Teaching and research laboratories want a small centrifuge on every bench, to spin drops off tube walls and pellet precipitates without a walk to the shared machine.
Please design a mini centrifuge with a six-place angled rotor and a hinged lid.

1. It takes six capped 1.5 or 2 ml microtubes: body 10.8 mm across, rim 13 x 1.2 mm, up to 40 mm long.
2. It gives at least 2,500 x g at the tube tip.
3. Run time is set by hand, from 10 seconds or less to at least 8 minutes. The user can see whether the rotor is still turning.
4. Opening the lid cuts the drive before the lid's edge has risen 3 mm. The rotor then stops from full speed within 15 seconds.
5. Opposite tubes may differ by 0.2 g. The machine must not walk.
6. People lean on the rotor while loading it. That must not damage the drive.
7. The rotor comes off without tools, is washed with ethanol and is autoclaved at 121 C for 20 minutes.
8. The contents of all six tubes may spill. None may reach the motor or electrics. The case is wiped with 70% ethanol.
9. The lid opens with one finger, stays open by itself and shuts with no more than 15 N.
10. Closed, with everything that sticks out, it is at most 210 mm deep, 180 mm wide and 120 mm high. It weighs under 800 g.
11. It runs from our stock adapter: 24 V DC, 2.5 A, with a 5.5 x 2.1 mm barrel plug.
12. We need 3,000 a year. This is an inexpensive product, and cost counts for more than extra functions.
13. The maker is a small builder of laboratory instruments. Tooling has to pay back at this volume, and assembly is by hand at one bench.

---

**What the tubes do to the machine**

A full 2 ml tube weighs about 3 g, with its centre near 40 mm radius. At 7,800 rpm (817 rad/s) it pulls outward with 0.003 x 817² x 0.04 = 80 N, and there are six. A difference of 0.2 g between opposite tubes gives a turning force of 0.0002 x 817² x 0.04 = 5.3 N. The whole machine weighs only 6 N, so that small difference rules the mounting. The worst spill is 6 x 2 = 12 ml.

**How wide and how fast**

The tubes lean at 40 degrees, with their mouths on a 25 mm radius. That sets neighbours 25 mm apart from centre to centre and leaves a 34 mm floor for fingers in the middle. A 1.5 ml tube's tip then lies at 25 + 38.7 x sin 40 = 50 mm, and the rotor is 116 mm across.

A case at the 180 mm limit would take a tip radius of 60 mm and a slower motor. But the power lost to air grows with the cube of speed and the fifth power of the rotor's size. At equal g a rotor 136 mm across needs (50 / 60)^1.5 x (136 / 116)^5 = 1.7 times the power. The small rotor wins.

The motor stands directly under the rotor. A motor beside it, with a belt, would make the case lower, but needs a second spindle with bearings. The direct stack is 103 mm high against 120 allowed, so the belt buys nothing.

**A light rotor under a strong pull**

The rotor is moulded in medical polypropylene, which stands the autoclave. The same shell in aluminium would weigh three times as much and take longer to stop. The rim runs at 47 m/s, so its own hoop stress is 900 x 47² = 2 MPa. Each tube hangs by its rim on a flat seat and leans into a cradle, which two ribs tie to the central boss. With full tubes I estimate 6 MPa, against a yield near 30 MPa when new; its strength after repeated autoclaving is still to be tested.

The shell is moulded closed, from a sprue in the middle, so no weld line crosses it. An indexing jig then drills the six 11 mm bores and the centre.

**Off by hand, back on true**

A stainless bush in the rotor sits on a brass hub with a taper of 10 to 6 mm over 6 mm. It seats at any angle, so there is no key to find. An M4 screw clamps it through a disc spring, metal on metal. Drawn 0.1 mm down, the spring clamps with about 140 N. At a friction of 0.15 the taper carries 0.15 x 140 x 3.9 / sin 18.4 = 260 N mm. The motor's stall torque is estimated at 48.

Five turns free the screw from the hub. Its waist then hangs in the bush's thread, so it stays with the rotor unless it is turned on through that thread, and it serves as the handle for lifting the rotor.

**Unequal tubes and leaning hands**

Bolted down, the motor would pass the full 5.3 N to the bench. Ballast up to the 800 g limit gives a weight of 7.8 N, and at a friction of 0.5 the feet hold only 3.9 N. So the drive floats. A 2.5 mm steel plate carries the motor between six chloroprene cups on three posts, with 1.7 mm of sway. I expect critical speeds near 2,200 and 3,500 rpm. Above them the rotor turns about its own centre of mass and the force on the case falls.

The rotor's rim hangs 3.5 mm above the floor of its well. A hard push lands the rim there, to spare the 2.3 mm shaft; the bending and thrust that the shaft takes before then are still to be worked out. Washers wider than the plate's holes keep the drive captive.

**Twelve millilitres in the well**

The well's floor is a ring between radii of 35.5 and 61 mm, about 7,700 mm², so 12 ml stands 1.6 mm deep. The motor sits under a dome 11.5 mm higher, with a further 4 mm lip round the shaft opening. Kerbs of 1.2 mm guard the deck's openings for the latch and the lid switch.

**A lid that stops the rotor**

The brief asks for a cut-off and a quick stop, so I use a lid switch and a relay that makes the motor brake as a generator. A screw in the lid works the switch and is set 0.8 mm past its click.

The latch is an acetal bell crank: the user presses a tab down and its hook swings clear. The hook lies over the pivot, so pulling on the lid does not open it. A spring plunger then lifts the lid's edge about 4 mm, well off the switch. Open, the lid leans past upright and rests against the rear wall at 100 degrees.

**Shells, small parts and bought parts**

I plan single moulds for body, base, lid, rotor, latch and knob, though their payback at 3,000 a year isn't shown yet. Hinges, posts and bosses come with the shells. Body and base enclose the electrics and are ABS V0; the lid is clear polycarbonate, which shows the rotor and, where nothing stresses it, stands wiping with 70% ethanol. Walls are 2.5 mm with draft. Openings lie along a few slides, and side cores form the hinge holes.

Hub, bush and screw are turned. The plate is laser cut and zinc plated, and the PET overlay is engraved and cut from film. The cups are pressed in a mould that parts at their flange, and the latch spring is coiled from stainless wire.

Motor, potentiometer, start button, power switch, socket, microswitch, lamp, plunger, pins, screws, disc spring and feet are bought. The timer board is our own layout.

**Order of assembly**

1. Fit overlay, latch, plunger, latch spring and panel parts to the body.
2. Press the hub on the shaft to a gauge, with the shaft's other end on an anvil. Screw the motor to its plate and add the cups.
3. From below, fit the drive, the board and the wiring, then the base with four screws, and the feet. Press on the knob.
4. Press the bush into the rotor, add disc spring and screw, and fit the rotor.
5. Fit the lid with its two pins and set the switch screw.

**Check against the brief**

- Need 1, tubes: met, with 11 mm bores for 10.8 mm bodies and 13.6 mm seats for 13 mm rims. A round-bottomed tube that reaches 40 mm below its own rim clears the well by 2.9 mm. That is 0.6 mm less than the rotor's rim, so with such tubes a hard push lands them first.
- Need 2, force: to be tested. I expect 7,800 rpm with a full rotor and 7,100 with open bores. The lower speed gives 1.118e-5 x 5.0 x 7,100² = 2,800 x g.
- Need 3, time and sign of turning: time to be tested, sign met. The board is laid out for 5 seconds to 9.5 minutes, and a red lamp stays lit while the motor, running down, still generates a voltage. With the power switched off it is dark at once, even if the rotor still turns, so the lid is clear and shows the rotor itself: its six bores blur while it turns and stand out when it rests.
- Need 4, cut-off and stop: to be tested. The screw's setting gives 0.8 x 162.5 / 150.5 = 0.9 mm at the lid's front edge, and the switch's own differential adds to that. I estimate 7 seconds for the stop.
- Needs 5 and 6, unequal tubes and leaning: to be tested.
- Need 7, rotor: it comes off without tools, by five turns of the screw's grip, which is met. Polypropylene and stainless steel stand the ethanol. The bush's grip after repeated autoclaving is to be tested.
- Need 8, spills: the well holds 12 ml at rest. Spray from a turning rotor and wiping with ethanol are to be tested, the wiping above all where pins and screw stress the lid, since polycarbonate may crack there. If it does, the pins must be held without a press fit in the lid, and the screw without cutting its own thread there.
- Need 9, lid: it stays open, resting at 100 degrees with its balance near 80, which is met. Forces are to be tested; I estimate 6 N at the tab and 12 N to shut.
- Need 10, size and mass: met without the adapter's plug, at 189 x 160 x 103 mm with knob and hinges, and 620 g. The plug may stand 28 mm out of its socket before the depth passes 210 mm. Its length is to be asked of the buyer; if it is longer, the socket must be sunk into the rear wall.
- Need 11, supply: the socket and the 0.4 A running current suit the adapter, which gives 2.5 A. The starting current, about 0.048 N m x 942 rad/s / 24 V = 1.9 A, is to be tested.
- Needs 12 and 13, cost and tooling: not costed. Part prices, mould prices and the time for hand assembly at one bench have to be worked out before release.

Two weak spots remain. Nothing locks the lid, so a user can reach a rotor that is still running down. Nothing senses imbalance either: with one tube and no partner, the rim is likely to touch the well near 3,500 rpm, and the machine shakes and may walk. Before release, a lock must let the lid rise just far enough to cut the drive, then hold it there until the rotor rests, even with the power off, though it adds a costly part and its control. The drive must also cut out by itself before an unbalanced rotor's rim touches the well. Still to be worked out are what holds the lid and senses rest without power and, by trial, what shake tells a missing tube from the 0.2 g allowed. The model has neither the lock nor the imbalance cut-out.

design.py (build123d, millimetres) builds the pieces and their assembly, and ends with product, the parts list, where each made piece names the folder of its shop programs. Its other words: bodies: what moves as one, the first standing still; joins: how the copies of a body hold; joints: a tree, each at 0 in the pose drawn; after: joints that move first; holds_by: the pair that keeps a setting, or hand, or load; flexible: thin and springy; stops: copies that meet at the end of a range; followers: pushed along until they touch; springs: their two ends; order: each copy with the way it comes from, and how far; show: about six seconds of the product at work; comes_out: pulls right out; along: threaded on before the wire is fixed; prop: only held or worked on; bends: pressed aside as the other moves; yearly: how many are made in a year; spec: the ratings, loads, sizes and flows of such a product; turn: leaves its place by turning; harnesses: wires and cables with their ends, holds and runs, cut to length. Part 1 of 2:

FILE: design.py
"""Mini centrifuge with a six-place angled rotor. The control face looks to +x, the hinge to -x."""
from functools import cache
from math import cos, radians, sin, tan

from build123d import *


WALL, DRAFT, CORNER = 2.5, 0.6, 5
SLOPE = tan(radians(DRAFT))

# Base
FOOT_H, FOOT_AT = 2, 62
PLINTH, BAND, BAND_Z, SEAM, BAND_ROUND = 144, 159.6, 11, 22.5, 0.8
RIB_AT, RIB_T = 23, 1.6
VENTS, VENT_PITCH, VENT_L, VENT_W = 9, 6, 44, 2.5  # under the motor
CASE_SCREWS = [(x, y) for x in (-40, 40) for y in (-61, 61)]
PILLAR_TOP, PILLAR_FLOOR, PILOT, SMALL_PILOT = 53, 2, 2.35, 1.85

# Body
BODY, LEDGE, DECK_W, DECK = 158.6, 59, 151, 67.5
WELL_R, WELL_Z = 62, 53
DOME_R, DOME_Z, DOME_HOLE, DOME_LIP = 33, 64.5, 15, 4  # keep spills from the motor
KERB = 1.2  # keeps spills out of the deck's openings
OUTLET_L, OUTLET_H = 76, 8
GUSSET_Y, POCKET_L, POCKET_W = 56, 11, 4.5

# Lid and hinge
LID, LID_Z, LID_TOP = 160, 61, 72
CONE_R, CROWN_R, CROWN_Z, GATE_D = 61, 35, 103, 4.5
HINGE_X, HINGE_Y, HINGE_Z, LID_OPEN, STOP_ARM = -82.5, 38, 58.5, 100, 6
KNUCKLE_R, LUG_W, LUG_PITCH, PIN_D, HINGE_PIN_L, PIN_PLAY = 3.1, 4.5, 4.9, 2.5, 24, 0.2
KNURL_D, KNURL_L, KNURL_HOLE = 2.7, 4, 2.6  # each pin bites into the piece that it turns with
BUMPER_AT, BUMPER_H = 67, 2.2
OVERTRAVEL = 0.5  # of the latched lid, down to its stops
PLUNGER_AT, PLUNGER_D, PLUNGER_L, PLUNGER_RIM, PLUNGER_STROKE = (69, -18.5), 6, 18, 0.8, 5  # lifts an unlatched lid off its switch
PLUNGER_OUT = LID_TOP - WALL - DECK - PLUNGER_RIM

# Latch: a bell crank, whose tab is pressed down
LATCH_W, LATCH_T, LATCH_X, LATCH_TOP, TAB_END = 14, 2.5, 71.2, 66.8, 86
NOTCH_X, NOTCH_W, NOTCH_Z = 66.8, 15, 54
HOOK_W, HOOK_L, HOOK_Z, RAMP, LAND = 5, 1.8, 63.5, 28, 0.3  # over the pivot, so that a pull on the lid can't open it
WINDOW_W, WINDOW_H = HOOK_W + 2.8, 4.5  # takes the hook over all the side play of lid and latch
TAIL_W = 7
PIVOT_X, PIVOT_Z, EYE_R, LATCH_PIN_L, CHEEK_T, LATCH_SWING = 70, NOTCH_Z + (PIN_D + PIN_PLAY) / 2, 2.6, 20, 2.4, 16.3
SPRING_Z, SPRING_D, SPRING_WIRE, SPRING_L, SPRING_FREE = 44.5, 5.4, 0.5, 13, 20
SPRING_X = LATCH_X - SPRING_L

# Control face and rear
OVERLAY_W, OVERLAY_H, OVERLAY_Z, OVERLAY_T, RECESS = 145, 33, 40.5, 0.5, 0.3
KNOB_Y, LAMP_Y, START_Y, POT_TAB = -54, 30.5, 54, 7.8
PANEL_HOLES = [(KNOB_Y, 7.3), (LAMP_Y, 5.8), (START_Y, 6.3)]
KNOB_D, KNOB_L, FLUTES, POT_TURN = 13, 20, 24, 300
KNOB_BORE, KNOB_SEAT, KNOB_SEAT_L = 5.92, 5, 11.8  # pressed home on a splined 6 mm shaft
TICKS, TICK_FROM, TICK_TO = 11, 10.5, 13.5  # timer scale
START_BUSH_L, BUTTON_TOP, BUTTON_STROKE = 6.4, 7.5, 1
SOCKET_Y, SOCKET_Z = -68, 33
ROCKER_Y, ROCKER_Z, ROCKER_CUT, ROCKER_PANEL = -40, 35, (13.7, 8.5), 1.8

# Power switch: the rocker's sprung plunger slides over the middle of a see-saw blade, which snaps onto its contact
ROCKER_PIVOT, ROCKER_TILT, ROCKER_R, ROCKER_UNDER, STEM_D, STEM_L = 0.75, 11, 5.45, 2, 3.4, 7.5
ROCKER_STOP = ROCKER_UNDER * cos(radians(ROCKER_TILT)) + (ROCKER_R**2 - ROCKER_UNDER**2) ** 0.5 * sin(radians(ROCKER_TILT)) - ROCKER_PIVOT
TAG_PITCH, TAG_T, TAG_W, FULCRUM_Z = 5, 0.8, 2.8, -8.3
BLADE_L, BLADE_W, BLADE_T, BLADE_TILT = 10.9, 3.6, 0.4, 10
NOSE_D, NOSE_L, CLICK_WIRE, CLICK_FREE = 2, 4, 0.3, 6.6
NOSE_REACH = ((ROCKER_PIVOT - FULCRUM_Z) * cos(radians(BLADE_TILT)) - TAG_T / 2 - BLADE_T - NOSE_D / 2) / cos(radians(ROCKER_TILT + BLADE_TILT))
CLICK_L = NOSE_REACH + NOSE_D / 2 - NOSE_L

# Rotor
PLACES, TUBE_ANGLE, BORE, LEAD_IN = 6, 40, 11, 0.5
SEAT_D, SEAT_SUNK = 13.6, 0.2  # a flat for the tube's 13 mm rim
MOUTH_R, MOUTH_Z, ROTOR_R, FLOOR_R, ROTOR_WALL, SKIRT_OFF, RIM_STEP = 25, 88, 58, 17, 3, 8.8, 1.5
ROTOR_Z = 56.5
COLLAR_L, CRADLE_W, CRADLE_L = 3.8, 13.2, 21.5
FLOOR_Z = MOUTH_Z - (MOUTH_R - FLOOR_R) * tan(radians(TUBE_ANGLE))
BUSH_D, BUSH_NECK, BUSH_L, BUSH_WEB, BUSH_HOLE = 13, 9.8, 8, 2, 10  # the screw clamps metal only; the knurl is drawn plain
SCREW_D, SCREW_L, FLANGE_D, FLANGE_H, NECK_H, GRIP_D, HEAD_H = 4, 10, 12.5, 3, 5.5, 8, 15.5  # the grip's knurl is drawn plain
PITCH, THREAD_L, WAIST_D, SCREW_TURNS = 0.7, 3.7, 3, 5  # undone, the screw hangs in the bush and lifts the rotor
DISC_D, DISC_HOLE, DISC_T, DISC_H = 8, 4.2, 0.4, 0.5  # disc spring DIN 2093 A 8 under the screw, 0.6 high when free
SCREW_Z = FLOOR_Z + 0.1
BUSH_Z = SCREW_Z - DISC_H - BUSH_L

# Drive; it turns anticlockwise seen from above, so that a slipping rotor tightens its screw
MOTOR_Z, MOTOR_D, MOTOR_L, MOTOR_SCREW_X, MOTOR_TAG_X, SHAFT_D, SHAFT_L = 54, 27.7, 37.8, 8, 9, 2.3, 12
PLATE_D, PLATE_T, BOSS_HOLE, MOTOR_SCREW_HOLE = 59, 2.5, 10.3, 2.8
MOUNT_R = 22
MOUNTS = [(MOUNT_R * cos(radians(a)), MOUNT_R * sin(radians(a))) for a in (60, 180, 300)]
ISOLATOR_D, ISOLATOR_NECK, ISOLATOR_BORE, ISOLATOR_H = 13.8, 11.8, 9.8, 5.8
MOUNT_HOLE = ISOLATOR_NECK - 0.4  # grips the isolators, which slide on their posts and sway 1.7 mm before they meet them
POST_D, WASHER_D, WASHER_T = 5.8, 12, 1  # the washers are wider than the plate's holes, and so hold the drive captive
POST_Z = 2 * MOTOR_Z + PLATE_T - (DOME_Z - WALL)  # the washers squeeze upper and lower isolators alike
HUB_D, HUB_L, HUB_BORE, TAPER_D, TAPER_L, TAPER_GAP = 10, 21, SHAFT_D - 0.02, 6, 6, 0.5  # the rotor seats on the taper at any angle
HUB_Z = BUSH_Z + BUSH_L - BUSH_WEB - TAPER_GAP - HUB_L
GUIDE_D, GUIDE_L, TAP_DRILL, TAP_HOLE_L, TAP_L = 4.5, 3.5, 3.3, 9.6, 8.2

# Board, with its parts below it and the lid switch on top
BOARD_Z, BOARD_T = 45.5, 1.6
BOARD_OUTLINE = [(20, -42), (54, -42), (54, 14), (73, 14), (73, 42), (20, 42)]
BOARD_SCREWS, BOARD_HOLE = [(25, -37), (25, 37), (50, -22), (50, 22)], 2.7
SWITCH_X, SWITCH_Y, SWITCH_PINS = 68, 27, (-8, 0.8, 8)
LEVER_Y, LEVER_Z, LEVER_L = -8.6, 10.5, 28
LEVER_STOP, LEVER_PRESSED, LEVER_FREE = 2, 3.3, 12.5  # it switches at about 5 degrees
PEG_D, PEG_BOSS_Z, PEG_HOLE, PEG_HEAD = 4.9, 62.5, 7, 1.8  # a screw in the lid, set one turn past the click; it adjusts 1.7 mm each way
PEG_X, PEG_Y, PEG_Z = SWITCH_X, SWITCH_Y + LEVER_Y + LEVER_L - 1, BOARD_Z + LEVER_Z + LEVER_L * sin(radians(LEVER_PRESSED)) + 0.15
LAMP_X, LAMP_PAD_X, LAMP_PITCH = 70, 62, 2.54
TIE_AT = (-20, -43, WELL_Z - WALL)

UP = (Align.CENTER, Align.CENTER, Align.MIN)
DOWN = (Align.CENTER, Align.CENTER, Align.MAX)


def front(y, z=OVERLAY_Z, out=0):
    """A place on the leaning front wall: x across it, y up, z out of it."""
    return Plane((BODY / 2, 0, SEAM), x_dir=(0, 1, 0), z_dir=(1, 0, SLOPE)).location * Pos(y, z - SEAM, out)


def rear(y, z, out=0):
    return Rot(0, 0, 180) * front(-y, z, out)


def tube_place(k):
    """The mouth of rotor bore k, with z along the tube toward its cap."""
    return Rot(0, 0, k * 360 / PLACES) * Pos(MOUTH_R, 0, MOUTH_Z) * Rot(0, -TUBE_ANGLE, 0)


def seat_place(k):
    """Where the rim of tube k lies."""
    return tube_place(k) * Pos(0, 0, -SEAT_SUNK)


def boss(x, y, root, tip, d, draft=DRAFT):
    """A drafted upright boss or core pin, d across at its root."""
    h = abs(tip - root)
    return Solid.make_cone(d / 2, d / 2 - h * tan(radians(draft)), h, Plane((x, y, root), z_dir=(0, 0, tip - root)))


def rib(x, y, root, tip, dx, dy, draft=DRAFT):
    """A drafted upright rib or core blade, dx by dy at its root."""
    plane = Plane((x, y, root), x_dir=(1, 0, 0), z_dir=(0, 0, tip - root))
    return Solid.extrude_taper(Face.make_rect(dx, dy, plane), (0, 0, tip - root), draft)


def corner(shape, x, y):
    """The vertex of a sketch that lies nearest to x, y."""
    return shape.vertices().sort_by_distance((x, y, 0))[0]


def base_form(inset):
    """The base's outside, or with inset its hollow."""
    with BuildPart() as form:
        with BuildSketch(-Plane.XY.offset(SEAM)):
            RectangleRounded(BAND - 2 * inset, BAND - 2 * inset, CORNER + 0.5 - inset)
        extrude(amount=SEAM - BAND_Z - inset, taper=DRAFT)
        fillet(form.edges().group_by(Axis.Z)[0], 0.6 if inset else 1.5)
        with BuildSketch(-Plane.XY.offset(BAND_Z + inset)):
            RectangleRounded(PLINTH - 2 * inset, PLINTH - 2 * inset, CORNER + 1 - inset)
        extrude(amount=BAND_Z - FOOT_H, taper=3)
        fillet(form.edges().group_by(Axis.Z)[0], 0.6 if inset else 2)
    return form.part


def make_base():
    step, inner = BAND_Z + WALL - 0.5, BODY / 2 - WALL
    with BuildPart() as base:
        add(base_form(0))
        fillet(base.edges().group_by(Axis.Z)[-1], BAND_ROUND)
        add(base_form(WALL), mode=Mode.SUBTRACT)
        with PolarLocations(0, 4):  # ribs that carry the body's wall, with fingers that locate it
            for y in (-RIB_AT, RIB_AT):
                add(rib(inner - 1.4, y, step, SEAM, 6, RIB_T))
                add(rib(inner - 2.1, y, SEAM - 1, SEAM + 4, 3.8, RIB_T - 0.3))
        for size in ((7, RIB_T + 0.3), (RIB_T + 0.3, 5)):  # shuts the latch spring's seat from below
            add(rib(SPRING_X + 3.6, 0, FOOT_H + 1, SPRING_Z - SPRING_D / 2 - 0.3, *size))
        for x, y in CASE_SCREWS:
            add(boss(x, y, FOOT_H + 1, PILLAR_TOP, 10.6))
            add(boss(x, y, FOOT_H, PILLAR_TOP - PILLAR_FLOOR, 7.2), mode=Mode.SUBTRACT)
            add(boss(x, y, PILLAR_TOP - PILLAR_FLOOR, PILLAR_TOP, 3.3), mode=Mode.SUBTRACT)
        with BuildSketch(Plane.XY.offset(FOOT_H)):
            with GridLocations(VENT_PITCH, VENT_L / 2 + 6, VENTS, 2):
                SlotOverall(VENT_L / 2, VENT_W, rotation=90)
        extrude(amount=WALL, mode=Mode.SUBTRACT)
    return base.part


def body_form(inset):
    """The body's outside, or with inset its hollow."""
    with BuildPart() as form:
        with BuildSketch(Plane.XY.offset(SEAM)):
            RectangleRounded(BODY - 2 * inset, BODY - 2 * inset, CORNER - inset)
        extrude(amount=LEDGE - SEAM - inset, taper=DRAFT)
        fillet(form.edges().group_by(Axis.Z)[-1], 0.6 if inset else 1.4)
        with BuildSketch(Plane.XY.offset(LEDGE - inset)):
            RectangleRounded(DECK_W - 2 * inset, DECK_W - 2 * inset, CORNER - 0.5 - inset)
        extrude(amount=DECK - LEDGE, taper=3)
        fillet(form.edges().group_by(Axis.Z)[-1], 0.6 if inset else 2)
        dome, floor, top = DOME_Z - inset, WELL_Z - inset, DECK - inset
        turns = [(DOME_R - inset, dome, 3.5 - inset), (DOME_R + 2.5 - inset, floor, 1.5 + inset), (WELL_R - 1 + inset, floor, 2.5 + inset)]
        with BuildSketch(Plane.XZ) as well:
            Polygon((0, dome), *[t[:2] for t in turns], (WELL_R + inset, top), (0, top), align=None)
            for r, z, radius in turns:
                fillet(corner(well, r, z), radius)
        revolve(axis=Axis.Z, mode=Mode.SUBTRACT)
        fillet(form.faces().sort_by(Axis.Z)[-1].inner_wires()[0].edges(), 5 - inset)
        for y in (-GUSSET_Y, GUSSET_Y):  # pockets for the lid's gussets
            add(rib(-DECK_W / 2, y, DECK, LEDGE - inset, 2 * (POCKET_L + inset), POCKET_W + 2 * inset), mode=Mode.SUBTRACT)
    return form.part


@cache
def body_hollow():
    """The room under the deck, less the bosses and ribs that hang in it."""
    under = WELL_Z - 1
    with BuildPart() as room:
        add(body_form(WALL))
        for x, y in CASE_SCREWS:
            add(boss(x, y, DECK, PILLAR_TOP, 6.4), mode=Mode.SUBTRACT)
            add(boss(x, y, PILLAR_TOP, DECK - WALL, PILOT + 0.1))
        for x, y in MOUNTS:
            add(boss(x, y, DOME_Z - WALL, POST_Z, POST_D + 0.3), mode=Mode.SUBTRACT)
            add(boss(x, y, POST_Z, DOME_Z - WALL, PILOT + 0.1))
        add(boss(*PLUNGER_AT, DECK - 1, LEDGE, PLUNGER_D + 4), mode=Mode.SUBTRACT)
        for x, y in BOARD_SCREWS:
            add(boss(x, y, under, BOARD_Z, 5.2), mode=Mode.SUBTRACT)
            add(boss(x, y, BOARD_Z, WELL_Z - 1.8, SMALL_PILOT))
        for side in (-1, 1):  # the latch pin lies over two shelves and under two cheeks; the spring's seat has two sides
            add(rib(PIVOT_X, side * (NOTCH_W + CHEEK_T - 0.6) / 2, DECK - 1, NOTCH_Z - 2, 16, CHEEK_T + 0.3), mode=Mode.SUBTRACT)
            add(rib(NOTCH_X + 6, side * (NOTCH_W + TAIL_W + 0.4) / 4, DECK - 1, NOTCH_Z - 2, 11.6, (NOTCH_W - TAIL_W - 0.4) / 2), mode=Mode.SUBTRACT)
            add(rib(SPRING_X + 1.5, side * (SPRING_D / 2 + 1), WELL_Z, SPRING_Z - 2.5, 5, 1.6), mode=Mode.SUBTRACT)
            with BuildSketch(Plane.XZ.offset(-side * (NOTCH_W / 2 - 0.4))):
                with Locations((PIVOT_X, PIVOT_Z)):
                    Circle((PIN_D + PIN_PLAY) / 2)
                    Rectangle(PIN_D + PIN_PLAY, 4, align=(Align.CENTER, Align.MAX))
            extrude(amount=-side * (CHEEK_T + 1))
        add(rib(SPRING_X - 0.85, 0, WELL_Z, SPRING_Z - 4, 1.9, 9.6), mode=Mode.SUBTRACT)
        with BuildSketch(Plane.XZ.offset(-BODY / 2 + 1.5)):  # arched air outlet
            with BuildLine():
                arc = ThreePointArc((-RIB_AT - OUTLET_L / 2, SEAM), (-RIB_AT, SEAM + OUTLET_H), (-RIB_AT + OUTLET_L / 2, SEAM))
                Line(arc @ 1, arc @ 0)
            make_face()
        extrude(amount=2, both=True)
    return room.part


def make_body():
    with BuildPart() as lug:
        with BuildSketch(Plane.XZ):
            with Locations((HINGE_X, HINGE_Z)):
                Circle(KNUCKLE_R)
                Polygon((-2.6, -1.5), (4.8, -13), (4.8, 0.3), (0, 0.3), align=None)
        extrude(amount=LUG_W, both=True)
        with BuildSketch(Plane((-BODY / 2 + 2, 0, HINGE_Z - 5), x_dir=(0, 0, 1), z_dir=(-1, 0, 0))):
            Trapezoid(LUG_W + 0.4, 20, 90 - DRAFT, rotation=-90)
        extrude(amount=10, taper=DRAFT, mode=Mode.INTERSECT)
    with BuildPart() as body:
        add(body_form(0))
        add(body_hollow(), mode=Mode.SUBTRACT)
        with GridLocations(0, 2 * HINGE_Y, 1, 2), GridLocations(0, 2 * LUG_PITCH, 1, 2):
            add(lug.part)
        for x, y, z, high, d in ((0, 0, DOME_Z, DOME_LIP, DOME_HOLE), (PEG_X - 0.65, PEG_Y, DECK, KERB, PEG_HOLE)):  # the peg swings back as it rises
            add(boss(x, y, z, z + high, d + 3.2))
            add(boss(x, y, z + high, z - WALL, d), mode=Mode.SUBTRACT)
        add(rib(NOTCH_X + 2.4, 0, DECK - 1, DECK + KERB, 4.8 + 2 * KERB, NOTCH_W + 2 * KERB))
        add(rib(NOTCH_X + 8, 0, DECK + KERB, NOTCH_Z, 16, NOTCH_W), mode=Mode.SUBTRACT)
        with Locations((*PLUNGER_AT, DECK)):
            Cylinder(PLUNGER_D / 2 - 0.05, DECK - LEDGE, align=DOWN, mode=Mode.SUBTRACT)
        with BuildSketch(Plane(front(0))):
            RectangleRounded(OVERLAY_W + 0.6, OVERLAY_H + 0.6, 2.3)
        extrude(amount=-RECESS, mode=Mode.SUBTRACT)
        with BuildSketch(Plane(rear(ROCKER_Y, ROCKER_Z))):
            RectangleRounded(17, 12.5, 1.5)
        extrude(amount=ROCKER_PANEL - WALL, mode=Mode.SUBTRACT)
        with Locations(rear(ROCKER_Y, ROCKER_Z)):
            Box(*ROCKER_CUT, 2 * WALL + 1, mode=Mode.SUBTRACT)
        for place, d in [*[(front(y), d) for y, d in PANEL_HOLES], (front(KNOB_Y, OVERLAY_Z + POT_TAB), 3), (rear(SOCKET_Y, SOCKET_Z), 8.2)]:
            with Locations(place):
                Cylinder(d / 2, 2 * WALL + 1, mode=Mode.SUBTRACT)
        add(hinge_holes(PIN_D + PIN_PLAY), mode=Mode.SUBTRACT)
    return body.part


def hinge_holes(d):
    return [Solid.make_cylinder(d / 2, HINGE_PIN_L + 2, Plane((HINGE_X, y - HINGE_PIN_L / 2 - 1, HINGE_Z), z_dir=(0, 1, 0))) for y in (-HINGE_Y, HINGE_Y)]


def lid_form(inset):
    """The lid's outside, or with inset its hollow."""
    lean = (CONE_R - CROWN_R) / (CROWN_Z - LID_TOP)
    narrow = inset * ((1 + lean**2) ** 0.5 - lean)
    with BuildPart() as form:
        with BuildSketch(Plane.XY.offset(LID_Z)):
            RectangleRounded(LID - 2 * inset, LID - 2 * inset, CORNER - inset)
        extrude(amount=LID_TOP - LID_Z - inset, taper=DRAFT)
        fillet(form.edges().group_by(Axis.Z)[-1], 0.6 if inset else 2.5)
        with Locations((0, 0, LID_TOP - inset)):
            Cone(CONE_R - narrow, CROWN_R - narrow, CROWN_Z - LID_TOP, align=UP)
        fillet(form.faces().filter_by(Plane.XY).sort_by(Axis.Z)[1].inner_wires()[0].edges(), 7 + inset)
        fillet(form.edges().group_by(Axis.Z)[-1], 3.5 - inset)
    return form.part


def make_lid():
    ceiling, skirt = LID_TOP - WALL, -LID / 2 + WALL
    gap, a = -HINGE_X - BODY / 2 + (HINGE_Z - STOP_ARM - SEAM) * SLOPE, radians(LID_OPEN)
    heel = (gap * cos(a) - STOP_ARM * sin(a), -gap * sin(a) - STOP_ARM * cos(a))  # meets the rear wall when open
    with BuildPart() as lug:
        with BuildSketch(Plane.XZ):
            with Locations((HINGE_X, HINGE_Z)):
                Circle(KNUCKLE_R)
                Polygon((heel[0] - 0.05, 0), heel, (0, 0.1 - KNUCKLE_R), (3, 0), (3.3, 2.6), (3.3, 11.5), align=None)
        extrude(amount=LUG_W, both=True)
        add(rib(HINGE_X, 0, HINGE_Z, LID_TOP, 20, LUG_W) + rib(HINGE_X, 0, HINGE_Z, HINGE_Z - 4, 20, LUG_W), mode=Mode.INTERSECT)
    with BuildPart() as gusset:
        with BuildSketch(Plane.XZ):
            Polygon((skirt - 1, LID_Z + 0.5), (skirt + 2, LID_Z + 0.5), (skirt + 12, ceiling - 1), (skirt + 12, ceiling + 1), (skirt - 1, ceiling + 1), align=None)
        extrude(amount=RIB_T, both=True)
        add(rib(skirt, 0, LID_TOP, LID_Z, 30, RIB_T), mode=Mode.INTERSECT)
    with BuildPart() as catch:  # a staple for the latch's hook
        face, deep = LATCH_X - 0.2, 3
        add(rib(face - WALL / 2, 0, ceiling, HOOK_Z - deep, WALL, LATCH_W - 0.4))
        with BuildSketch(Plane.XZ):
            Polygon((face, HOOK_Z - LAND), (face - deep * tan(radians(RAMP)), HOOK_Z - LAND - deep), (face, HOOK_Z - LAND - deep), align=None)
        extrude(amount=LATCH_W, both=True, mode=Mode.SUBTRACT)
    with BuildPart() as lid:
        add(lid_form(0))
        add(lid_form(WALL), mode=Mode.SUBTRACT)
        for side in (-1, 1):
            with Locations((0, side * HINGE_Y)), GridLocations(0, 2 * LUG_PITCH, 1, 3):
                add(lug.part)
            with Locations((0, side * GUSSET_Y)):
                add(gusset.part)
            add(boss(BUMPER_AT, side * BUMPER_AT, ceiling, DECK + OVERTRAVEL, 2))  # spares the lid switch
        add(boss(PEG_X, PEG_Y, ceiling, PEG_BOSS_Z, PEG_D))
        add(boss(PEG_X, PEG_Y, PEG_BOSS_Z, ceiling + 1.3, SMALL_PILOT), mode=Mode.SUBTRACT)
        add(catch.part)
        with Locations((LID / 2, 0, HOOK_Z)):  # the staple's window is cored through the skirt
            Box(2 * (LID / 2 - NOTCH_X), WINDOW_W, WINDOW_H, align=UP, mode=Mode.SUBTRACT)
        with BuildSketch(Plane.XY.offset(CROWN_Z)):  # ring round the gate
            Circle(GATE_D / 2 + 1.1)
            Circle(GATE_D / 2 + 0.1, mode=Mode.SUBTRACT)
        extrude(amount=-0.3, mode=Mode.SUBTRACT)
        add(hinge_holes(KNURL_HOLE), mode=Mode.SUBTRACT)
    return lid.part


def make_latch():
    face, under, tip = LATCH_X + LATCH_T, LEDGE - LATCH_T, LATCH_X - HOOK_L
    head, step, foot = face + 0.4, LATCH_TOP - 2.5, SPRING_Z - 3.5
    toe = BODY / 2 - WALL - (foot + LATCH_T - SEAM) * SLOPE  # at rest it bears on the front wall
    with BuildPart() as latch:
        with BuildSketch(Plane.XZ) as side:  # tab and blade
            Polygon((LATCH_X, under), (TAB_END, under), (TAB_END, LEDGE), (face, LEDGE), (face, step), (head, step), (head, LATCH_TOP), (LATCH_X, LATCH_TOP), align=None)
            fillet([corner(side, TAB_END, under), corner(side, TAB_END, LEDGE), corner(side, face, LEDGE)], 0.6)
            fillet(corner(side, head, LATCH_TOP), 1.2)
        extrude(amount=LATCH_W / 2, both=True, taper=DRAFT)
        with BuildSketch(Plane.XZ):  # tail and eye
            Polygon((LATCH_X, foot), (toe, foot), (toe, foot + LATCH_T), (face, foot + LATCH_T), (face, under + 1), (LATCH_X, under + 1), align=None)
            with Locations((PIVOT_X, PIVOT_Z)):
                Circle(EYE_R)
        extrude(amount=TAIL_W / 2, both=True, taper=DRAFT)
        with BuildSketch(Plane.XZ):  # hook
            Polygon((LATCH_X + 1, HOOK_Z), (LATCH_X + 1, LATCH_TOP), (tip + (LATCH_TOP - HOOK_Z - LAND) * tan(radians(RAMP)), LATCH_TOP), (tip, HOOK_Z + LAND), (tip, HOOK_Z), align=None)
        extrude(amount=HOOK_W / 2, both=True, taper=DRAFT)
        with Locations(Location((LATCH_X + 0.5, 0, SPRING_Z), (0, -90, 0))):  # peg in the spring
            Cone(SPRING_D / 2 - SPRING_WIRE - 0.1, 1.2, 3.2, align=UP)
        with Locations(Location((PIVOT_X, 0, PIVOT_Z), (90, 0, 0))):
            Cylinder(KNURL_HOLE / 2, LATCH_W, mode=Mode.SUBTRACT)
    return latch.part


def make_latch_spring():
    with BuildPart() as spring:
        Cylinder(SPRING_D / 2, SPRING_L, align=UP)
        Cylinder(SPRING_D / 2 - SPRING_WIRE, SPRING_L, align=UP, mode=Mode.SUBTRACT)
    return spring.part


def ticks():
    """The ends of each tick of the timer's scale."""
    angles = [radians(POT_TURN * (k / (TICKS - 1) - 0.5)) for k in range(TICKS)]
    return [[(KNOB_Y + r * sin(a), r * cos(a)) for r in (TICK_FROM, TICK_TO)] for a in angles]


def overlay_outline():
    with BuildSketch() as outline:
        RectangleRounded(OVERLAY_W, OVERLAY_H, 2)
        with Locations((0, NOTCH_Z - OVERLAY_Z - 0.2)):
            RectangleRounded(NOTCH_W + 0.4, 10, 0.5, align=(Align.CENTER, Align.MIN), mode=Mode.SUBTRACT)
        for y, d in PANEL_HOLES:
            with Locations((y, 0)):
                Circle(d / 2, mode=Mode.SUBTRACT)
    return outline.face()


def make_overlay():
    with BuildPart() as overlay:
        extrude(overlay_outline(), OVERLAY_T)
        with BuildSketch(Plane.XY.offset(OVERLAY_T)):
            for ends in ticks():
                SlotArc(Edge.make_line(*ends), 0.3)
        extrude(amount=-0.3, mode=Mode.SUBTRACT)
    return overlay.part


def make_knob(reamed=True):
    skirt_d, skirt_h, narrow = 15, 3.8, 0.7  # the skirt covers the nut
    with BuildPart() as flute:
        for r, z, size in ((KNOB_D / 2, skirt_h, 0.45), (KNOB_D / 2 - narrow, KNOB_L, 0.6)):
            with BuildSketch(Plane((r + 0.2, 0, z))):
                Circle(size)
        loft()
    with BuildPart() as knob:
        with BuildSketch(Plane.XZ) as section:
            Polygon((6.1, 0), (skirt_d / 2, 0), (skirt_d / 2 - 0.2, skirt_h), (KNOB_D / 2, skirt_h), (KNOB_D / 2 - narrow, KNOB_L), (0, KNOB_L),
                    (0, KNOB_L - 2), (2.65, KNOB_L - 2), (2.8, KNOB_SEAT), (3.7, KNOB_SEAT), (3.8, 2.3), (6, 2.3), align=None)
            fillet(corner(section, KNOB_D / 2, KNOB_L), 2)
        revolve(axis=Axis.Z)
        with PolarLocations(0, FLUTES, 180 / FLUTES):
            add(flute.part, mode=Mode.SUBTRACT)
        if reamed:
            with Locations((0, 0, KNOB_SEAT)):
                Cylinder(KNOB_BORE / 2, KNOB_SEAT_L, align=UP, mode=Mode.SUBTRACT)
        with Locations((0, 2.4, KNOB_L)):  # pointer
            Box(0.8, 3.2, 0.8, mode=Mode.SUBTRACT)
    return knob.part


def rotor_point(down, out):
    """Radius and height of a point given along a tube from its mouth, and outward from its axis."""
    s, c = sin(radians(TUBE_ANGLE)), cos(radians(TUBE_ANGLE))
    return MOUTH_R + down * s + out * c, MOUTH_Z - down * c + out * s


def skirt_height(r, out):
    """Height at radius r of the cone that lies `out` beyond the tubes' axes."""
    r0, z0 = rotor_point(0, out)
    return z0 - (r - r0) / tan(radians(TUBE_ANGLE))


@cache
def rotor_hollow():
    """The room under the rotor's shell, less the bush's boss and a collar, a cradle and two ribs for each tube."""
    under, inner = FLOOR_Z - ROTOR_WALL, SKIRT_OFF - ROTOR_WALL
    with BuildPart() as cradle:
        with Locations((0, 0, -1)):
            Box(BORE + 3, CRADLE_W, CRADLE_L - 1, align=DOWN)
        with BuildSketch(Plane.XY.offset(-COLLAR_L)):
            Circle(BORE / 2)
            with Locations((2.5, 0)):
                Rectangle(BORE, CRADLE_W, align=(Align.MAX, Align.CENTER))
        extrude(amount=-CRADLE_L, mode=Mode.SUBTRACT)
    with BuildPart() as room:
        with BuildSketch(Plane.XZ) as section:
            bend = FLOOR_R + ROTOR_WALL * tan(radians(TUBE_ANGLE / 2))
            shoulder = (ROTOR_R - ROTOR_WALL - 0.1, skirt_height(ROTOR_R - ROTOR_WALL - 0.1, inner))
            Polygon((0, ROTOR_Z), (ROTOR_R - ROTOR_WALL, ROTOR_Z), shoulder, rotor_point(ROTOR_WALL, inner), (bend, under), (0, under), align=None)
            fillet(corner(section, *rotor_point(ROTOR_WALL, inner)), 0.8)
            fillet(corner(section, bend, under), 1 + ROTOR_WALL)
        revolve(axis=Axis.Z)
        with Locations([tube_place(k) for k in range(PLACES)]):
            add(cradle.part, mode=Mode.SUBTRACT)
        add(boss(0, 0, under, BUSH_Z, BUSH_D + 5), mode=Mode.SUBTRACT)
        with PolarLocations(0, PLACES), GridLocations(0, CRADLE_W, 1, 2):
            add(rib(31, 0, MOUTH_Z + 3, BUSH_Z, 40, 1.9), mode=Mode.SUBTRACT)
        with PolarLocations(0, PLACES, 180 / PLACES):
            add(rib(10.5, 0, under, BUSH_Z, 6, 2.4), mode=Mode.SUBTRACT)
    return room.part


def make_rotor(drilled=True):
    step = skirt_height(ROTOR_R - RIM_STEP, SKIRT_OFF)
    shoulder = (ROTOR_R - 0.1, step)
    with BuildPart() as rotor:
        with BuildSketch(Plane.XZ) as section:
            Polygon((0, ROTOR_Z), (ROTOR_R, ROTOR_Z), shoulder, (ROTOR_R - RIM_STEP, step), rotor_point(0, SKIRT_OFF), (FLOOR_R, FLOOR_Z), (0, FLOOR_Z), align=None)
            fillet(corner(section, *rotor_point(0, SKIRT_OFF)), 1.2)
            fillet(corner(section, *shoulder), 1.2)
            fillet(corner(section, FLOOR_R, FLOOR_Z), 1)
        revolve(axis=Axis.Z)
        add(rotor_hollow(), mode=Mode.SUBTRACT)
        with Locations((0, 0, BUSH_Z)):  # seat of the bush
            Cylinder(BUSH_D / 2 - 0.05, FLOOR_Z - ROTOR_WALL - BUSH_Z, align=UP, mode=Mode.SUBTRACT)
            Cone(BUSH_D / 2 + 0.3, BUSH_D / 2 - 0.3, 1, align=UP, mode=Mode.SUBTRACT)
        with Locations([seat_place(k) for k in range(PLACES)]):
            Cone(SEAT_D / 2, SEAT_D / 2 + 2, 2, align=UP, mode=Mode.SUBTRACT)
        if drilled:
            with Locations((0, 0, FLOOR_Z)):
                Hole(BUSH_HOLE / 2)
            with Locations([seat_place(k) for k in range(PLACES)]):  # 1.5 and 2 ml microtubes: bore 11.0
                Cylinder(BORE / 2, COLLAR_L, align=DOWN, mode=Mode.SUBTRACT)
                Cone(BORE / 2, BORE / 2 + LEAD_IN, LEAD_IN, align=DOWN, mode=Mode.SUBTRACT)
    return rotor.part


BUSH_SHOULDER = FLOOR_Z - ROTOR_WALL - BUSH_Z
SOCKET_L = BUSH_L - BUSH_WEB - TAPER_GAP
SOCKET_D = TAPER_D + (HUB_D - TAPER_D) * SOCKET_L / TAPER_L


def make_rotor_bush():
    with BuildPart() as bush:
        Cylinder(BUSH_D / 2, BUSH_SHOULDER, align=UP)
        Cylinder(BUSH_NECK / 2, BUSH_L, align=UP)
        Cone(SOCKET_D / 2, TAPER_D / 2, SOCKET_L, align=UP, mode=Mode.SUBTRACT)
        Cylinder(TAPER_D / 2, BUSH_L - BUSH_WEB, align=UP, mode=Mode.SUBTRACT)
        Hole(SCREW_D / 2)
    return bush.part


def make_hub():
    with BuildPart() as hub:
        Cylinder(HUB_D / 2, HUB_L - TAPER_L, align=UP)
        with Locations((0, 0, HUB_L)):
            Cone(HUB_D / 2, TAPER_D / 2, TAPER_L, align=DOWN)
            for d, depth in ((GUIDE_D, GUIDE_L), (SCREW_D, TAP_L), (TAP_DRILL, TAP_HOLE_L), (HUB_BORE, HUB_L)):
                Hole(d / 2, depth)
    return hub.part


SCREW_HEAD = [(0, HEAD_H), (GRIP_D / 2 - 0.5, HEAD_H), (GRIP_D / 2, HEAD_H - 0.5), (GRIP_D / 2, NECK_H), (FLANGE_D / 2, FLANGE_H), (FLANGE_D / 2, 0)]


def make_rotor_screw():
    with BuildPart() as screw:
        with BuildSketch(Plane.XZ):
            Polygon((0, -SCREW_L), (SCREW_D / 2 - 0.5, -SCREW_L), (SCREW_D / 2, 0.5 - SCREW_L), (SCREW_D / 2, THREAD_L - SCREW_L), (WAIST_D / 2, THREAD_L - SCREW_L),
                    (WAIST_D / 2, 0), *SCREW_HEAD[::-1], align=None)
        revolve(axis=Axis.Z)
    return screw.part


PLATE_HOLES = [(0, 0, BOSS_HOLE), *[(x, 0, MOTOR_SCREW_HOLE) for x in (-MOTOR_SCREW_X, MOTOR_SCREW_X)], *[(x, y, MOUNT_HOLE) for x, y in MOUNTS]]


def make_motor_plate():
    with BuildPart() as plate:
        Cylinder(PLATE_D / 2, PLATE_T, align=UP)
        for x, y, d in PLATE_HOLES:
            with Locations((x, y)):
                Hole(d / 2)
    return plate.part


ISOLATOR_INSIDE = [(POST_D / 2 + 0.2, ISOLATOR_H), (POST_D / 2 + 0.2, 4.6), (ISOLATOR_BORE / 2 - 0.1, 3.9), (ISOLATOR_BORE / 2, -1.2)]


def make_isolator():
    """A cup, with its rim in the plate's hole and its top round the post. The top is a thick, shallow cone that springs back from any push."""
    neck, top = ISOLATOR_NECK / 2, POST_D / 2 + 1
    with BuildPart() as isolator:
        with BuildSketch(Plane.XZ):
            Polygon(*ISOLATOR_INSIDE, (neck - 0.3, -1.2), (neck, -0.8), (neck, 0), (ISOLATOR_D / 2, 0), (ISOLATOR_D / 2, 1), (neck, 1), (neck - 0.1, 4.5), (top, ISOLATOR_H), align=None)
        revolve(axis=Axis.Z)
    return isolator.part


def make_board():
    """Parts side up; it is fitted turned over about x."""
    holes = [*[(x, y, BOARD_HOLE) for x, y in BOARD_SCREWS], *[(SWITCH_X, SWITCH_Y + y, 1.5) for y in SWITCH_PINS],
             *[(LAMP_PAD_X, LAMP_Y + side * LAMP_PITCH / 2, 0.9) for side in (-1, 1)]]
    with BuildPart() as board:
        with BuildSketch() as outline:
            Polygon(*[(x, -y) for x, y in BOARD_OUTLINE[::-1]], align=None)
            fillet(outline.vertices(), 1)
            for x, y, d in holes:
                with Locations((x, -y)):
                    Circle(d / 2, mode=Mode.SUBTRACT)
        extrude(amount=BOARD_T)
    return board.part


# Bought units and standard parts, by their outsides, the power switch with its works

def make_motor():
    with BuildPart() as motor:
        Cylinder(MOTOR_D / 2, MOTOR_L, align=DOWN)
        fillet(motor.edges().filter_by(GeomType.CIRCLE), 0.9)
        Cylinder(5, 2, align=UP)
        Cylinder(SHAFT_D / 2 + 0.02, 6, mode=Mode.SUBTRACT)
        with Locations((0, 0, -MOTOR_L)):
            Cylinder(5, 2.5, align=DOWN)
            with GridLocations(2 * MOTOR_TAG_X, 0, 2, 1):
                Box(0.4, 2.8, 5, align=DOWN)
        with GridLocations(2 * MOTOR_SCREW_X, 0, 2, 1):
            Cylinder(1.25, 6, mode=Mode.SUBTRACT)
    return motor.part


def make_motor_shaft():
    with BuildPart() as shaft:
        with Locations((0, 0, SHAFT_L)):
            Cylinder(SHAFT_D / 2, SHAFT_L + 2.9, align=DOWN)
        chamfer(shaft.edges().group_by(Axis.Z)[-1], 0.2)
    return shaft.part


def make_pin(d, length):
    with BuildPart() as pin:
        Cylinder(d / 2, length, align=UP)
        chamfer(pin.edges().filter_by(GeomType.CIRCLE), d / 10)
    return pin.part


def make_knurled_pin(length, knurl_at):
    with BuildPart() as pin:
        add(make_pin(PIN_D, length))
        with BuildSketch(Plane.XY.offset(knurl_at)):
            Circle(KNURL_D / 2)
            with PolarLocations(KNURL_D / 2 + 0.1, 12):
                Rectangle(0.35, 0.35, rotation=45, mode=Mode.SUBTRACT)
        extrude(amount=KNURL_L / 2, both=True)
    return pin.part


def make_plunger():
    with BuildPart() as plunger:
        Cylinder(PLUNGER_D / 2, PLUNGER_L, align=DOWN)
        chamfer(plunger.edges().group_by(Axis.Z)[0], 0.4)
        Cylinder(PLUNGER_D / 2 + 0.5, PLUNGER_RIM, align=UP)
        with Locations((0, 0, PLUNGER_RIM)):
            Hole(2.05, 2 * PLUNGER_STROKE)
    return plunger.part


def make_pan_screw(d, length, head, high):
    with BuildPart() as screw:
        Cylinder(head / 2, high, align=UP)
        fillet(screw.edges().group_by(Axis.Z)[-1], high / 2)
        Cylinder(d / 2, length, align=DOWN)
        chamfer(screw.edges().group_by(Axis.Z)[0], d / 6)
        with Locations((0, 0, high)), PolarLocations(0, 2, angular_range=180):
            Box(d, d / 4, high, mode=Mode.SUBTRACT)
    return screw.part


def make_washer(d, hole, thick):
    with BuildPart() as washer:
        Cylinder(d / 2, thick, align=UP)
        Hole(hole / 2)
    return washer.part


def make_disc_spring():
    with BuildPart() as disc:
        with BuildSketch(Plane.XZ):
            Polygon((DISC_D / 2, 0), (DISC_D / 2, DISC_T), (DISC_HOLE / 2, DISC_H), (DISC_HOLE / 2, DISC_H - DISC_T), align=None)
        revolve(axis=Axis.Z)
    return disc.part


def make_pad(d, h):
    with BuildPart() as pad:
        Cone(0.42 * d, d / 2, h, align=DOWN)
    return pad.part


def make_tie_mount():
    with BuildPart() as mount:
        Box(12.5, 12.5, 1.2, align=DOWN)
        Box(6, 4, 3.8, align=DOWN)
        with Locations((0, 0, -1.2)):
            Box(3.2, 4, 1.5, align=DOWN, mode=Mode.SUBTRACT)
    return mount.part


def make_nut(d, flats, h):
    with BuildPart() as nut:
        with BuildSketch():
            RegularPolygon(flats / 2, 6, major_radius=False)
            Circle(d / 2, mode=Mode.SUBTRACT)
        extrude(amount=h)
    return nut.part


def make_potentiometer():
    with BuildPart() as pot:
        Cylinder(8.25, 8.5, align=DOWN)
        Cylinder(3.5, 7, align=UP)
        with Locations((0, -6.25, -2.6)):
            Box(14, 12.5, 1.4)
        with Locations([(x, -8.75, -3.55) for x in (-5, 0, 5)]):
            Box(2.2, 17.5, 0.5)
        with Locations((POT_TAB, 0, 0.5)):
            Box(0.9, 2.4, 2)
        with Locations((0, 0, -1.5)):
            Cylinder(3.05, 9, align=UP, mode=Mode.SUBTRACT)
    return pot.part


def make_potentiometer_shaft():
    with BuildPart() as shaft:
        with Locations((0, 0, -1.4)):
            Cylinder(3, 21.4, align=UP)
        with Locations((0, 0, 13)), PolarLocations(3, 18):
            Box(0.45, 0.45, 7, rotation=(0, 0, 45), align=UP, mode=Mode.SUBTRACT)
    return shaft.part


def make_start_switch():
    with BuildPart() as switch:
        Box(8, 12.7, 9.5, align=DOWN)
        Cylinder(3, START_BUSH_L, align=UP)
        chamfer(switch.edges().group_by(Axis.Z)[-1], 0.4)
        Cylinder(1.65, START_BUSH_L, align=UP, mode=Mode.SUBTRACT)
        with Locations((0, -2.4, -9.5), (0, 2.4, -9.5)):
            Box(2, 0.8, 4, align=DOWN)
    return switch.part


def make_start_bezel():
    with BuildPart() as bezel:
        Cylinder(6, 0.6, align=UP)
        with Locations((0, 0, 0.6)):
            Cone(6, 3.9, 2.4, align=UP)
        Box(12, 11.2, 6, mode=Mode.INTERSECT)
        Hole(3)
    return bezel.part


def make_rocker_switch():
    with BuildPart() as switch:
        with BuildSketch():
            RectangleRounded(15, 10.5, 1)
        extrude(amount=1.5)
        Box(13.4, 8.2, 10.5, align=DOWN)
        with BuildSketch(Plane.XZ):
            Polygon((-6.7, -7), (6.7, -7), (7.3, -ROCKER_PANEL), (-7.3, -ROCKER_PANEL), align=None)
        extrude(amount=1.9, both=True)
        Box(11.2, 6.8, 2 * ROCKER_STOP, mode=Mode.SUBTRACT)  # the rocker's ends land on this floor
        Box(11.2, BLADE_W + 0.2, 9.5, align=DOWN, mode=Mode.SUBTRACT)
        with Locations((0, 0, ROCKER_PIVOT)):
            Cylinder(0.65, 7.7, rotation=(90, 0, 0), mode=Mode.SUBTRACT)
        with BuildSketch(Plane.XZ):  # the blade's rest, its fulcrum on the middle tag, and the contact on the outer tag
            with Locations([(x, FULCRUM_Z - abs(x) * tan(radians(BLADE_TILT))) for x in (-TAG_PITCH, 0, TAG_PITCH)]):
                Circle(TAG_T / 2)
                Rectangle(TAG_T, 1.3, align=(Align.CENTER, Align.MAX))
        extrude(amount=TAG_W / 2, both=True)
        with Locations((0, 0, -10.5), (TAG_PITCH, 0, -10.5)):
            Box(TAG_T, TAG_W, 6, align=DOWN)
    return switch.part


def make_rocker():
    with BuildPart() as rocker:
        with BuildSketch(Plane.XZ):
            Circle(ROCKER_R)
            Polygon((0, 1.05), (-5.5, 2.1), (-5.5, -ROCKER_UNDER), (5.5, -ROCKER_UNDER), (5.5, 2.1), align=None, mode=Mode.INTERSECT)
        extrude(amount=3.25, both=True)
        Cylinder(0.6, 7.6, rotation=(90, 0, 0))
        Cylinder(STEM_D / 2, STEM_L, align=DOWN)
        Cylinder(NOSE_D / 2 + 0.05, STEM_L, align=DOWN, mode=Mode.SUBTRACT)
    return rocker.part


def make_rocker_spring():
    with BuildPart() as spring:
        Cylinder(NOSE_D / 2, CLICK_L, align=UP)
        Hole(NOSE_D / 2 - CLICK_WIRE)
    return spring.part


def make_rocker_plunger():
    with BuildPart() as plunger:
        with Locations((0, 0, NOSE_L - NOSE_D / 2)):
            Cylinder(NOSE_D / 2, NOSE_L - NOSE_D / 2, align=DOWN)
            Sphere(NOSE_D / 2)
    return plunger.part


def make_contact_blade():
    with BuildPart() as blade:
        Box(BLADE_L, BLADE_W, BLADE_T, align=UP)
    return blade.part


def make_socket():
    with BuildPart() as socket:  # takes a 5.5 x 2.1 barrel plug
        Cylinder(5.25, 2.6, align=UP)
        fillet(socket.edges().group_by(Axis.Z)[-1], 1.5)
        Cylinder(4, 10, align=DOWN)
        with Locations((0, 0, -6.5)):
            Cylinder(2.85, 10, align=UP, mode=Mode.SUBTRACT)
            Cylinder(1, 8, align=UP)
        with Locations((0, -2.5, -10), (0, 2.5, -10)):
            Box(2, 0.4, 4, align=DOWN)
    return socket.part


def make_lid_switch():
    with BuildPart() as switch:
        Box(6.4, 19.8, 10.2, align=UP)
        with Locations((0, LEVER_Y, LEVER_Z)):
            Cylinder(0.65, 3.8, rotation=(0, 90, 0), mode=Mode.SUBTRACT)
        with Locations([(0, y) for y in SWITCH_PINS]):
            Box(1.2, 0.5, 3.5, align=DOWN)
    return switch.part


def make_switch_lever():
    with BuildPart() as lever:
        Cylinder(0.6, 3.6, rotation=(0, 90, 0))
        with Locations((0, LEVER_L / 2)):
            Box(3.6, LEVER_L, 0.3)
    return lever.part


def make_lamp():
    """Along x from its flange, with the leads bent up into the board."""
    with BuildPart() as lamp:
        with BuildSketch() as section:
            Polygon((0, 0), (8.6, 0), (8.6, 2.5), (1, 2.5), (1, 2.9), (0, 2.9), align=None)
            fillet(corner(section, 8.6, 2.5), 2.4)
        revolve(axis=Axis.X)
        with Locations([(LAMP_PAD_X - LAMP_X, side * LAMP_PITCH / 2, -0.25) for side in (-1, 1)]):
            Box(LAMP_X - LAMP_PAD_X, 0.5, 0.5, align=(Align.MIN, Align.CENTER, Align.MIN))
            Box(0.5, 0.5, BOARD_Z - OVERLAY_Z + 1.5, align=UP)
    return lamp.part


def make_tube():
    with BuildPart() as tube:  # 1.5 ml microtube, capped; the origin is under its rim
        with BuildSketch(Plane.XZ) as section:
            Polygon((0, -38.5), (1.7, -38.5), (5.3, -20.5), (5.4, 0), (6.5, 0), (6.5, 1.2), (6.2, 1.2), (6.2, 2.4), (0, 2.4), align=None)
            fillet(corner(section, 1.7, -38.5), 1.5)
        revolve(axis=Axis.Z)
        with Locations((0, 0, 1.2)):
            Box(18, 4, 1.2, align=UP)
    return tube.part

PROUD = OVERLAY_T - RECESS
FLIP = Rot(180, 0, 0)
POT_PLACE = front(KNOB_Y, out=-WALL)
START_PLACE = front(START_Y, out=-WALL)
ROCKER_PLACE = rear(ROCKER_Y, ROCKER_Z, ROCKER_PANEL - WALL)
ROCKER_OFF = ROCKER_PLACE * Pos(0, 0, ROCKER_PIVOT) * Rot(0, ROCKER_TILT, 0)
BLADE_OFF = ROCKER_PLACE * Pos(0, 0, FULCRUM_Z) * Rot(0, -BLADE_TILT, 0)
SOCKET_PLACE = rear(SOCKET_Y, SOCKET_Z)
LEVER_AT = (SWITCH_X, SWITCH_Y + LEVER_Y, BOARD_Z + LEVER_Z)

if __name__ == "__main__":
    screw, small_screw, motor_screw = make_pan_screw(2.9, 9.5, 5.5, 2.4), make_pan_screw(2.2, 6.5, 4.2, 1.8), make_pan_screw(2.5, 5, 5, 2.1)
    foot, bumper, isolator, washer, tube = make_pad(10, FOOT_H), make_pad(8, BUMPER_H), make_isolator(), make_washer(WASHER_D, 3.2, WASHER_T), make_tube()
    hinge_pin = make_knurled_pin(HINGE_PIN_L, HINGE_PIN_L / 2 + 2 * LUG_PITCH - 0.1)
    assembly = Compound(children=[
        Location() * make_body(),  # Body-1
        Location() * make_base(),  # Base-1
        Location() * make_lid(),  # Lid-1
        *[Pos(x, y, PILLAR_TOP - PILLAR_FLOOR) * FLIP * screw for x, y in CASE_SCREWS],  # Case screw
        *[Pos(x * FOOT_AT, y * FOOT_AT, FOOT_H) * foot for x in (-1, 1) for y in (-1, 1)],  # Foot
        *[Pos(-BUMPER_AT, y * BUMPER_AT, LID_TOP - WALL) * bumper for y in (-1, 1)],  # Bumper
        *[Pos(HINGE_X, y * (HINGE_Y - HINGE_PIN_L / 2), HINGE_Z) * Rot(-90 * y, 0, 0) * hinge_pin for y in (-1, 1)],  # Hinge pin
        Pos(PEG_X, PEG_Y, PEG_Z + PEG_HEAD) * FLIP * make_pan_screw(2.2, 9.5, 4.2, PEG_HEAD),  # Switch screw-1
        Pos(*PLUNGER_AT, DECK) * make_plunger(),  # Plunger-1
        Pos(*PLUNGER_AT, LID_TOP - WALL) * FLIP * make_pin(4, 2 * PLUNGER_STROKE),  # Plunger pin-1
        Location() * make_latch(),  # Latch-1
        Pos(PIVOT_X, LATCH_PIN_L / 2, PIVOT_Z) * Rot(90, 0, 0) * make_knurled_pin(LATCH_PIN_L, LATCH_PIN_L / 2),  # Latch pin-1
        Pos(SPRING_X, 0, SPRING_Z) * Rot(0, 90, 0) * make_latch_spring(),  # Latch spring-1
        front(0, out=-RECESS) * make_overlay(),  # Overlay-1
        POT_PLACE * Rot(0, 0, 90) * make_potentiometer(),  # Potentiometer-1
        POT_PLACE * make_potentiometer_shaft(),  # Potentiometer shaft-1
        front(KNOB_Y, out=PROUD) * make_nut(7, 10, 2.5),  # Potentiometer nut-1
        front(KNOB_Y, out=PROUD + 0.5) * make_knob(),  # Timer knob-1
        START_PLACE * make_start_switch(),  # Start switch-1
        START_PLACE * Pos(0, 0, BUTTON_STROKE) * make_pin(3.2, BUTTON_TOP - BUTTON_STROKE),  # Start button-1
        front(START_Y, out=PROUD) * make_start_bezel(),  # Start bezel-1
        ROCKER_PLACE * make_rocker_switch(),  # Power switch-1
        ROCKER_OFF * make_rocker(),  # Power rocker-1
        ROCKER_OFF * FLIP * make_rocker_spring(),  # Rocker spring-1
        ROCKER_OFF * Pos(0, 0, -CLICK_L) * FLIP * make_rocker_plunger(),  # Rocker plunger-1
        BLADE_OFF * Pos(0, 0, TAG_T / 2) * make_contact_blade(),  # Contact blade-1
        SOCKET_PLACE * make_socket(),  # Power socket-1
        rear(SOCKET_Y, SOCKET_Z, -WALL) * FLIP * make_nut(8, 10, 2.2),  # Socket nut-1
        Pos(0, 0, MOTOR_Z) * make_motor(),  # Motor-1
        Pos(0, 0, MOTOR_Z) * make_motor_shaft(),  # Motor shaft-1
        Pos(0, 0, MOTOR_Z) * make_motor_plate(),  # Motor plate-1
        *[Pos(x * MOTOR_SCREW_X, 0, MOTOR_Z + PLATE_T) * motor_screw for x in (-1, 1)],  # Motor screw
        *[Pos(x, y) * side * isolator for side in (Pos(0, 0, MOTOR_Z + PLATE_T), Pos(0, 0, MOTOR_Z) * FLIP) for x, y in MOUNTS],  # Isolator
        *[Pos(x, y, POST_Z) * FLIP * washer for x, y in MOUNTS],  # Washer
        *[Pos(x, y, POST_Z - WASHER_T) * FLIP * screw for x, y in MOUNTS],  # Mount screw
        Pos(0, 0, HUB_Z) * make_hub(),  # Hub-1
        Location() * make_rotor(),  # Rotor-1
        Pos(0, 0, BUSH_Z) * make_rotor_bush(),  # Rotor bush-1
        Pos(0, 0, BUSH_Z + BUSH_L) * make_disc_spring(),  # Disc spring-1
        Pos(0, 0, SCREW_Z) * make_rotor_screw(),  # Rotor screw-1
        *[seat_place(k) * tube for k in (0, PLACES // 2)],  # Tube
        Pos(0, 0, BOARD_Z) * FLIP * make_board(),  # Timer board-1
        *[Pos(x, y, BOARD_Z - BOARD_T) * FLIP * small_screw for x, y in BOARD_SCREWS],  # Board screw
        Pos(SWITCH_X, SWITCH_Y, BOARD_Z) * make_lid_switch(),  # Lid switch-1
        Pos(LEVER_AT) * Rot(LEVER_PRESSED, 0, 0) * make_switch_lever(),  # Switch lever-1
        Pos(LAMP_X, LAMP_Y, OVERLAY_Z) * make_lamp(),  # Lamp-1
        Pos(TIE_AT) * make_tie_mount(),  # Tie mount-1
    ])


def at(place, x=0, y=0, z=0):
    return list((place * Pos(x, y, z)).position)


def out_of(place, length=1):
    return list(Plane(place).z_dir * length)


def copies(name, count):
    return [f"{name}-{k + 1}" for k in range(count)]


def thread(male, d, pitch, start, end):
    return {"male": male, "d": d, "pitch": pitch, "from": start, "to": end}


def from_below(*names, travel=60):
    return {"put": list(names), "from": [0, 0, -1], "travel": travel}


def from_above(*names, travel=50):
    return {"put": list(names), "from": [0, 0, 1], "travel": travel}


def from_outside(place, *names):
    return {"put": list(names), "from": out_of(place), "travel": 30}


def from_inside(place, *names):
    return {"put": list(names), "path": [out_of(place, -21 if "Potentiometer-1" in names else -14), [0, 0, -40]]}


def plug(ref):
    return {"board": "Timer board-1", "ref": ref}


def tag(copy, place, x, y, z):
    return {"on": copy, "by": "solder", "at": at(place, x, y, z), "out": out_of(place, -1)}


def act(name, joint, grip, where, by, curve, hold="Body-1"):
    return {"act": name, "joint": joint, "from": curve[0][0], "to": curve[-1][0], "grip": grip, "at": where, "hold": hold, "by": by, "curve": curve, "source": "worked"}


VOLTS, AMPS, RPM = 24, 0.4, 7800
CREAM = "#e4dfc8 plastic"
MOTOR = "small brushed DC motor 385, 24 V, 9000 rpm"
POT = "rotary potentiometer 16 mm, 500k linear, splined shaft 20, M7"
START = "miniature push switch M6 with dress nut, momentary, 1 A 30 V"
ROCKER = f"snap-in rocker switch 15 x 10.5, on-off, 3 A 250 V, 3 N; its spring 1.8 N/mm, free length {CLICK_FREE}"
SOCKET = "DC barrel socket, panel 5.5 x 2.1, metal, M8, 24 V 3 A"
PLUNGER = "spring plunger, smooth body with collar, 6 x 18, stainless, stroke 5, 3 to 6 N"
MICROSWITCH = "subminiature microswitch with long lever 28, 20 x 10, 5 A, PCB"

product = {
    "name": "Mini centrifuge, six-place angled rotor",
    "yearly": 3000,
    "pieces": {
        "Body": {"folder": "body", "material": "ABS V0", "finish": CREAM},
        "Base": {"folder": "base", "material": "ABS V0", "finish": CREAM},
        "Lid": {"folder": "lid", "material": "PC", "finish": "clear"},  # shows whether the rotor still turns
        "Latch": {"folder": "latch", "material": "acetal (POM)", "finish": "#b5243f plastic"},
        "Latch spring": {"folder": "latch_spring", "material": "stainless steel 304", "finish": "stainless steel"},
        "Overlay": {"folder": "overlay", "material": "PET", "finish": "#b4b6b4 plastic"},
        "Timer knob": {"folder": "timer_knob", "material": "ABS", "finish": "black plastic"},
        "Rotor": {"folder": "rotor", "material": "PP medical", "finish": "#8a8a8c plastic"},
        "Rotor screw": {"folder": "rotor_screw", "material": "stainless steel 303", "finish": "stainless steel",
                        "threads": [thread(True, SCREW_D, PITCH, [0, 0, -SCREW_L], [0, 0, THREAD_L - SCREW_L])]},
        "Rotor bush": {"folder": "rotor_bush", "material": "stainless steel 303", "finish": "stainless steel",
                       "threads": [thread(False, SCREW_D, PITCH, [0, 0, BUSH_L - BUSH_WEB], [0, 0, BUSH_L])]},
        "Hub": {"folder": "hub", "material": "brass C360", "finish": "brass",
                "threads": [thread(False, SCREW_D, PITCH, [0, 0, HUB_L - GUIDE_L], [0, 0, HUB_L - TAP_L])]},
        "Motor plate": {"folder": "motor_plate", "material": "steel DC01", "finish": "zinc steel"},
        "Isolator": {"folder": "isolator", "material": "rubber CR", "finish": "black rubber"},
        "Timer board": {"folder": "timer_board", "material": "FR4", "finish": "green plastic"},
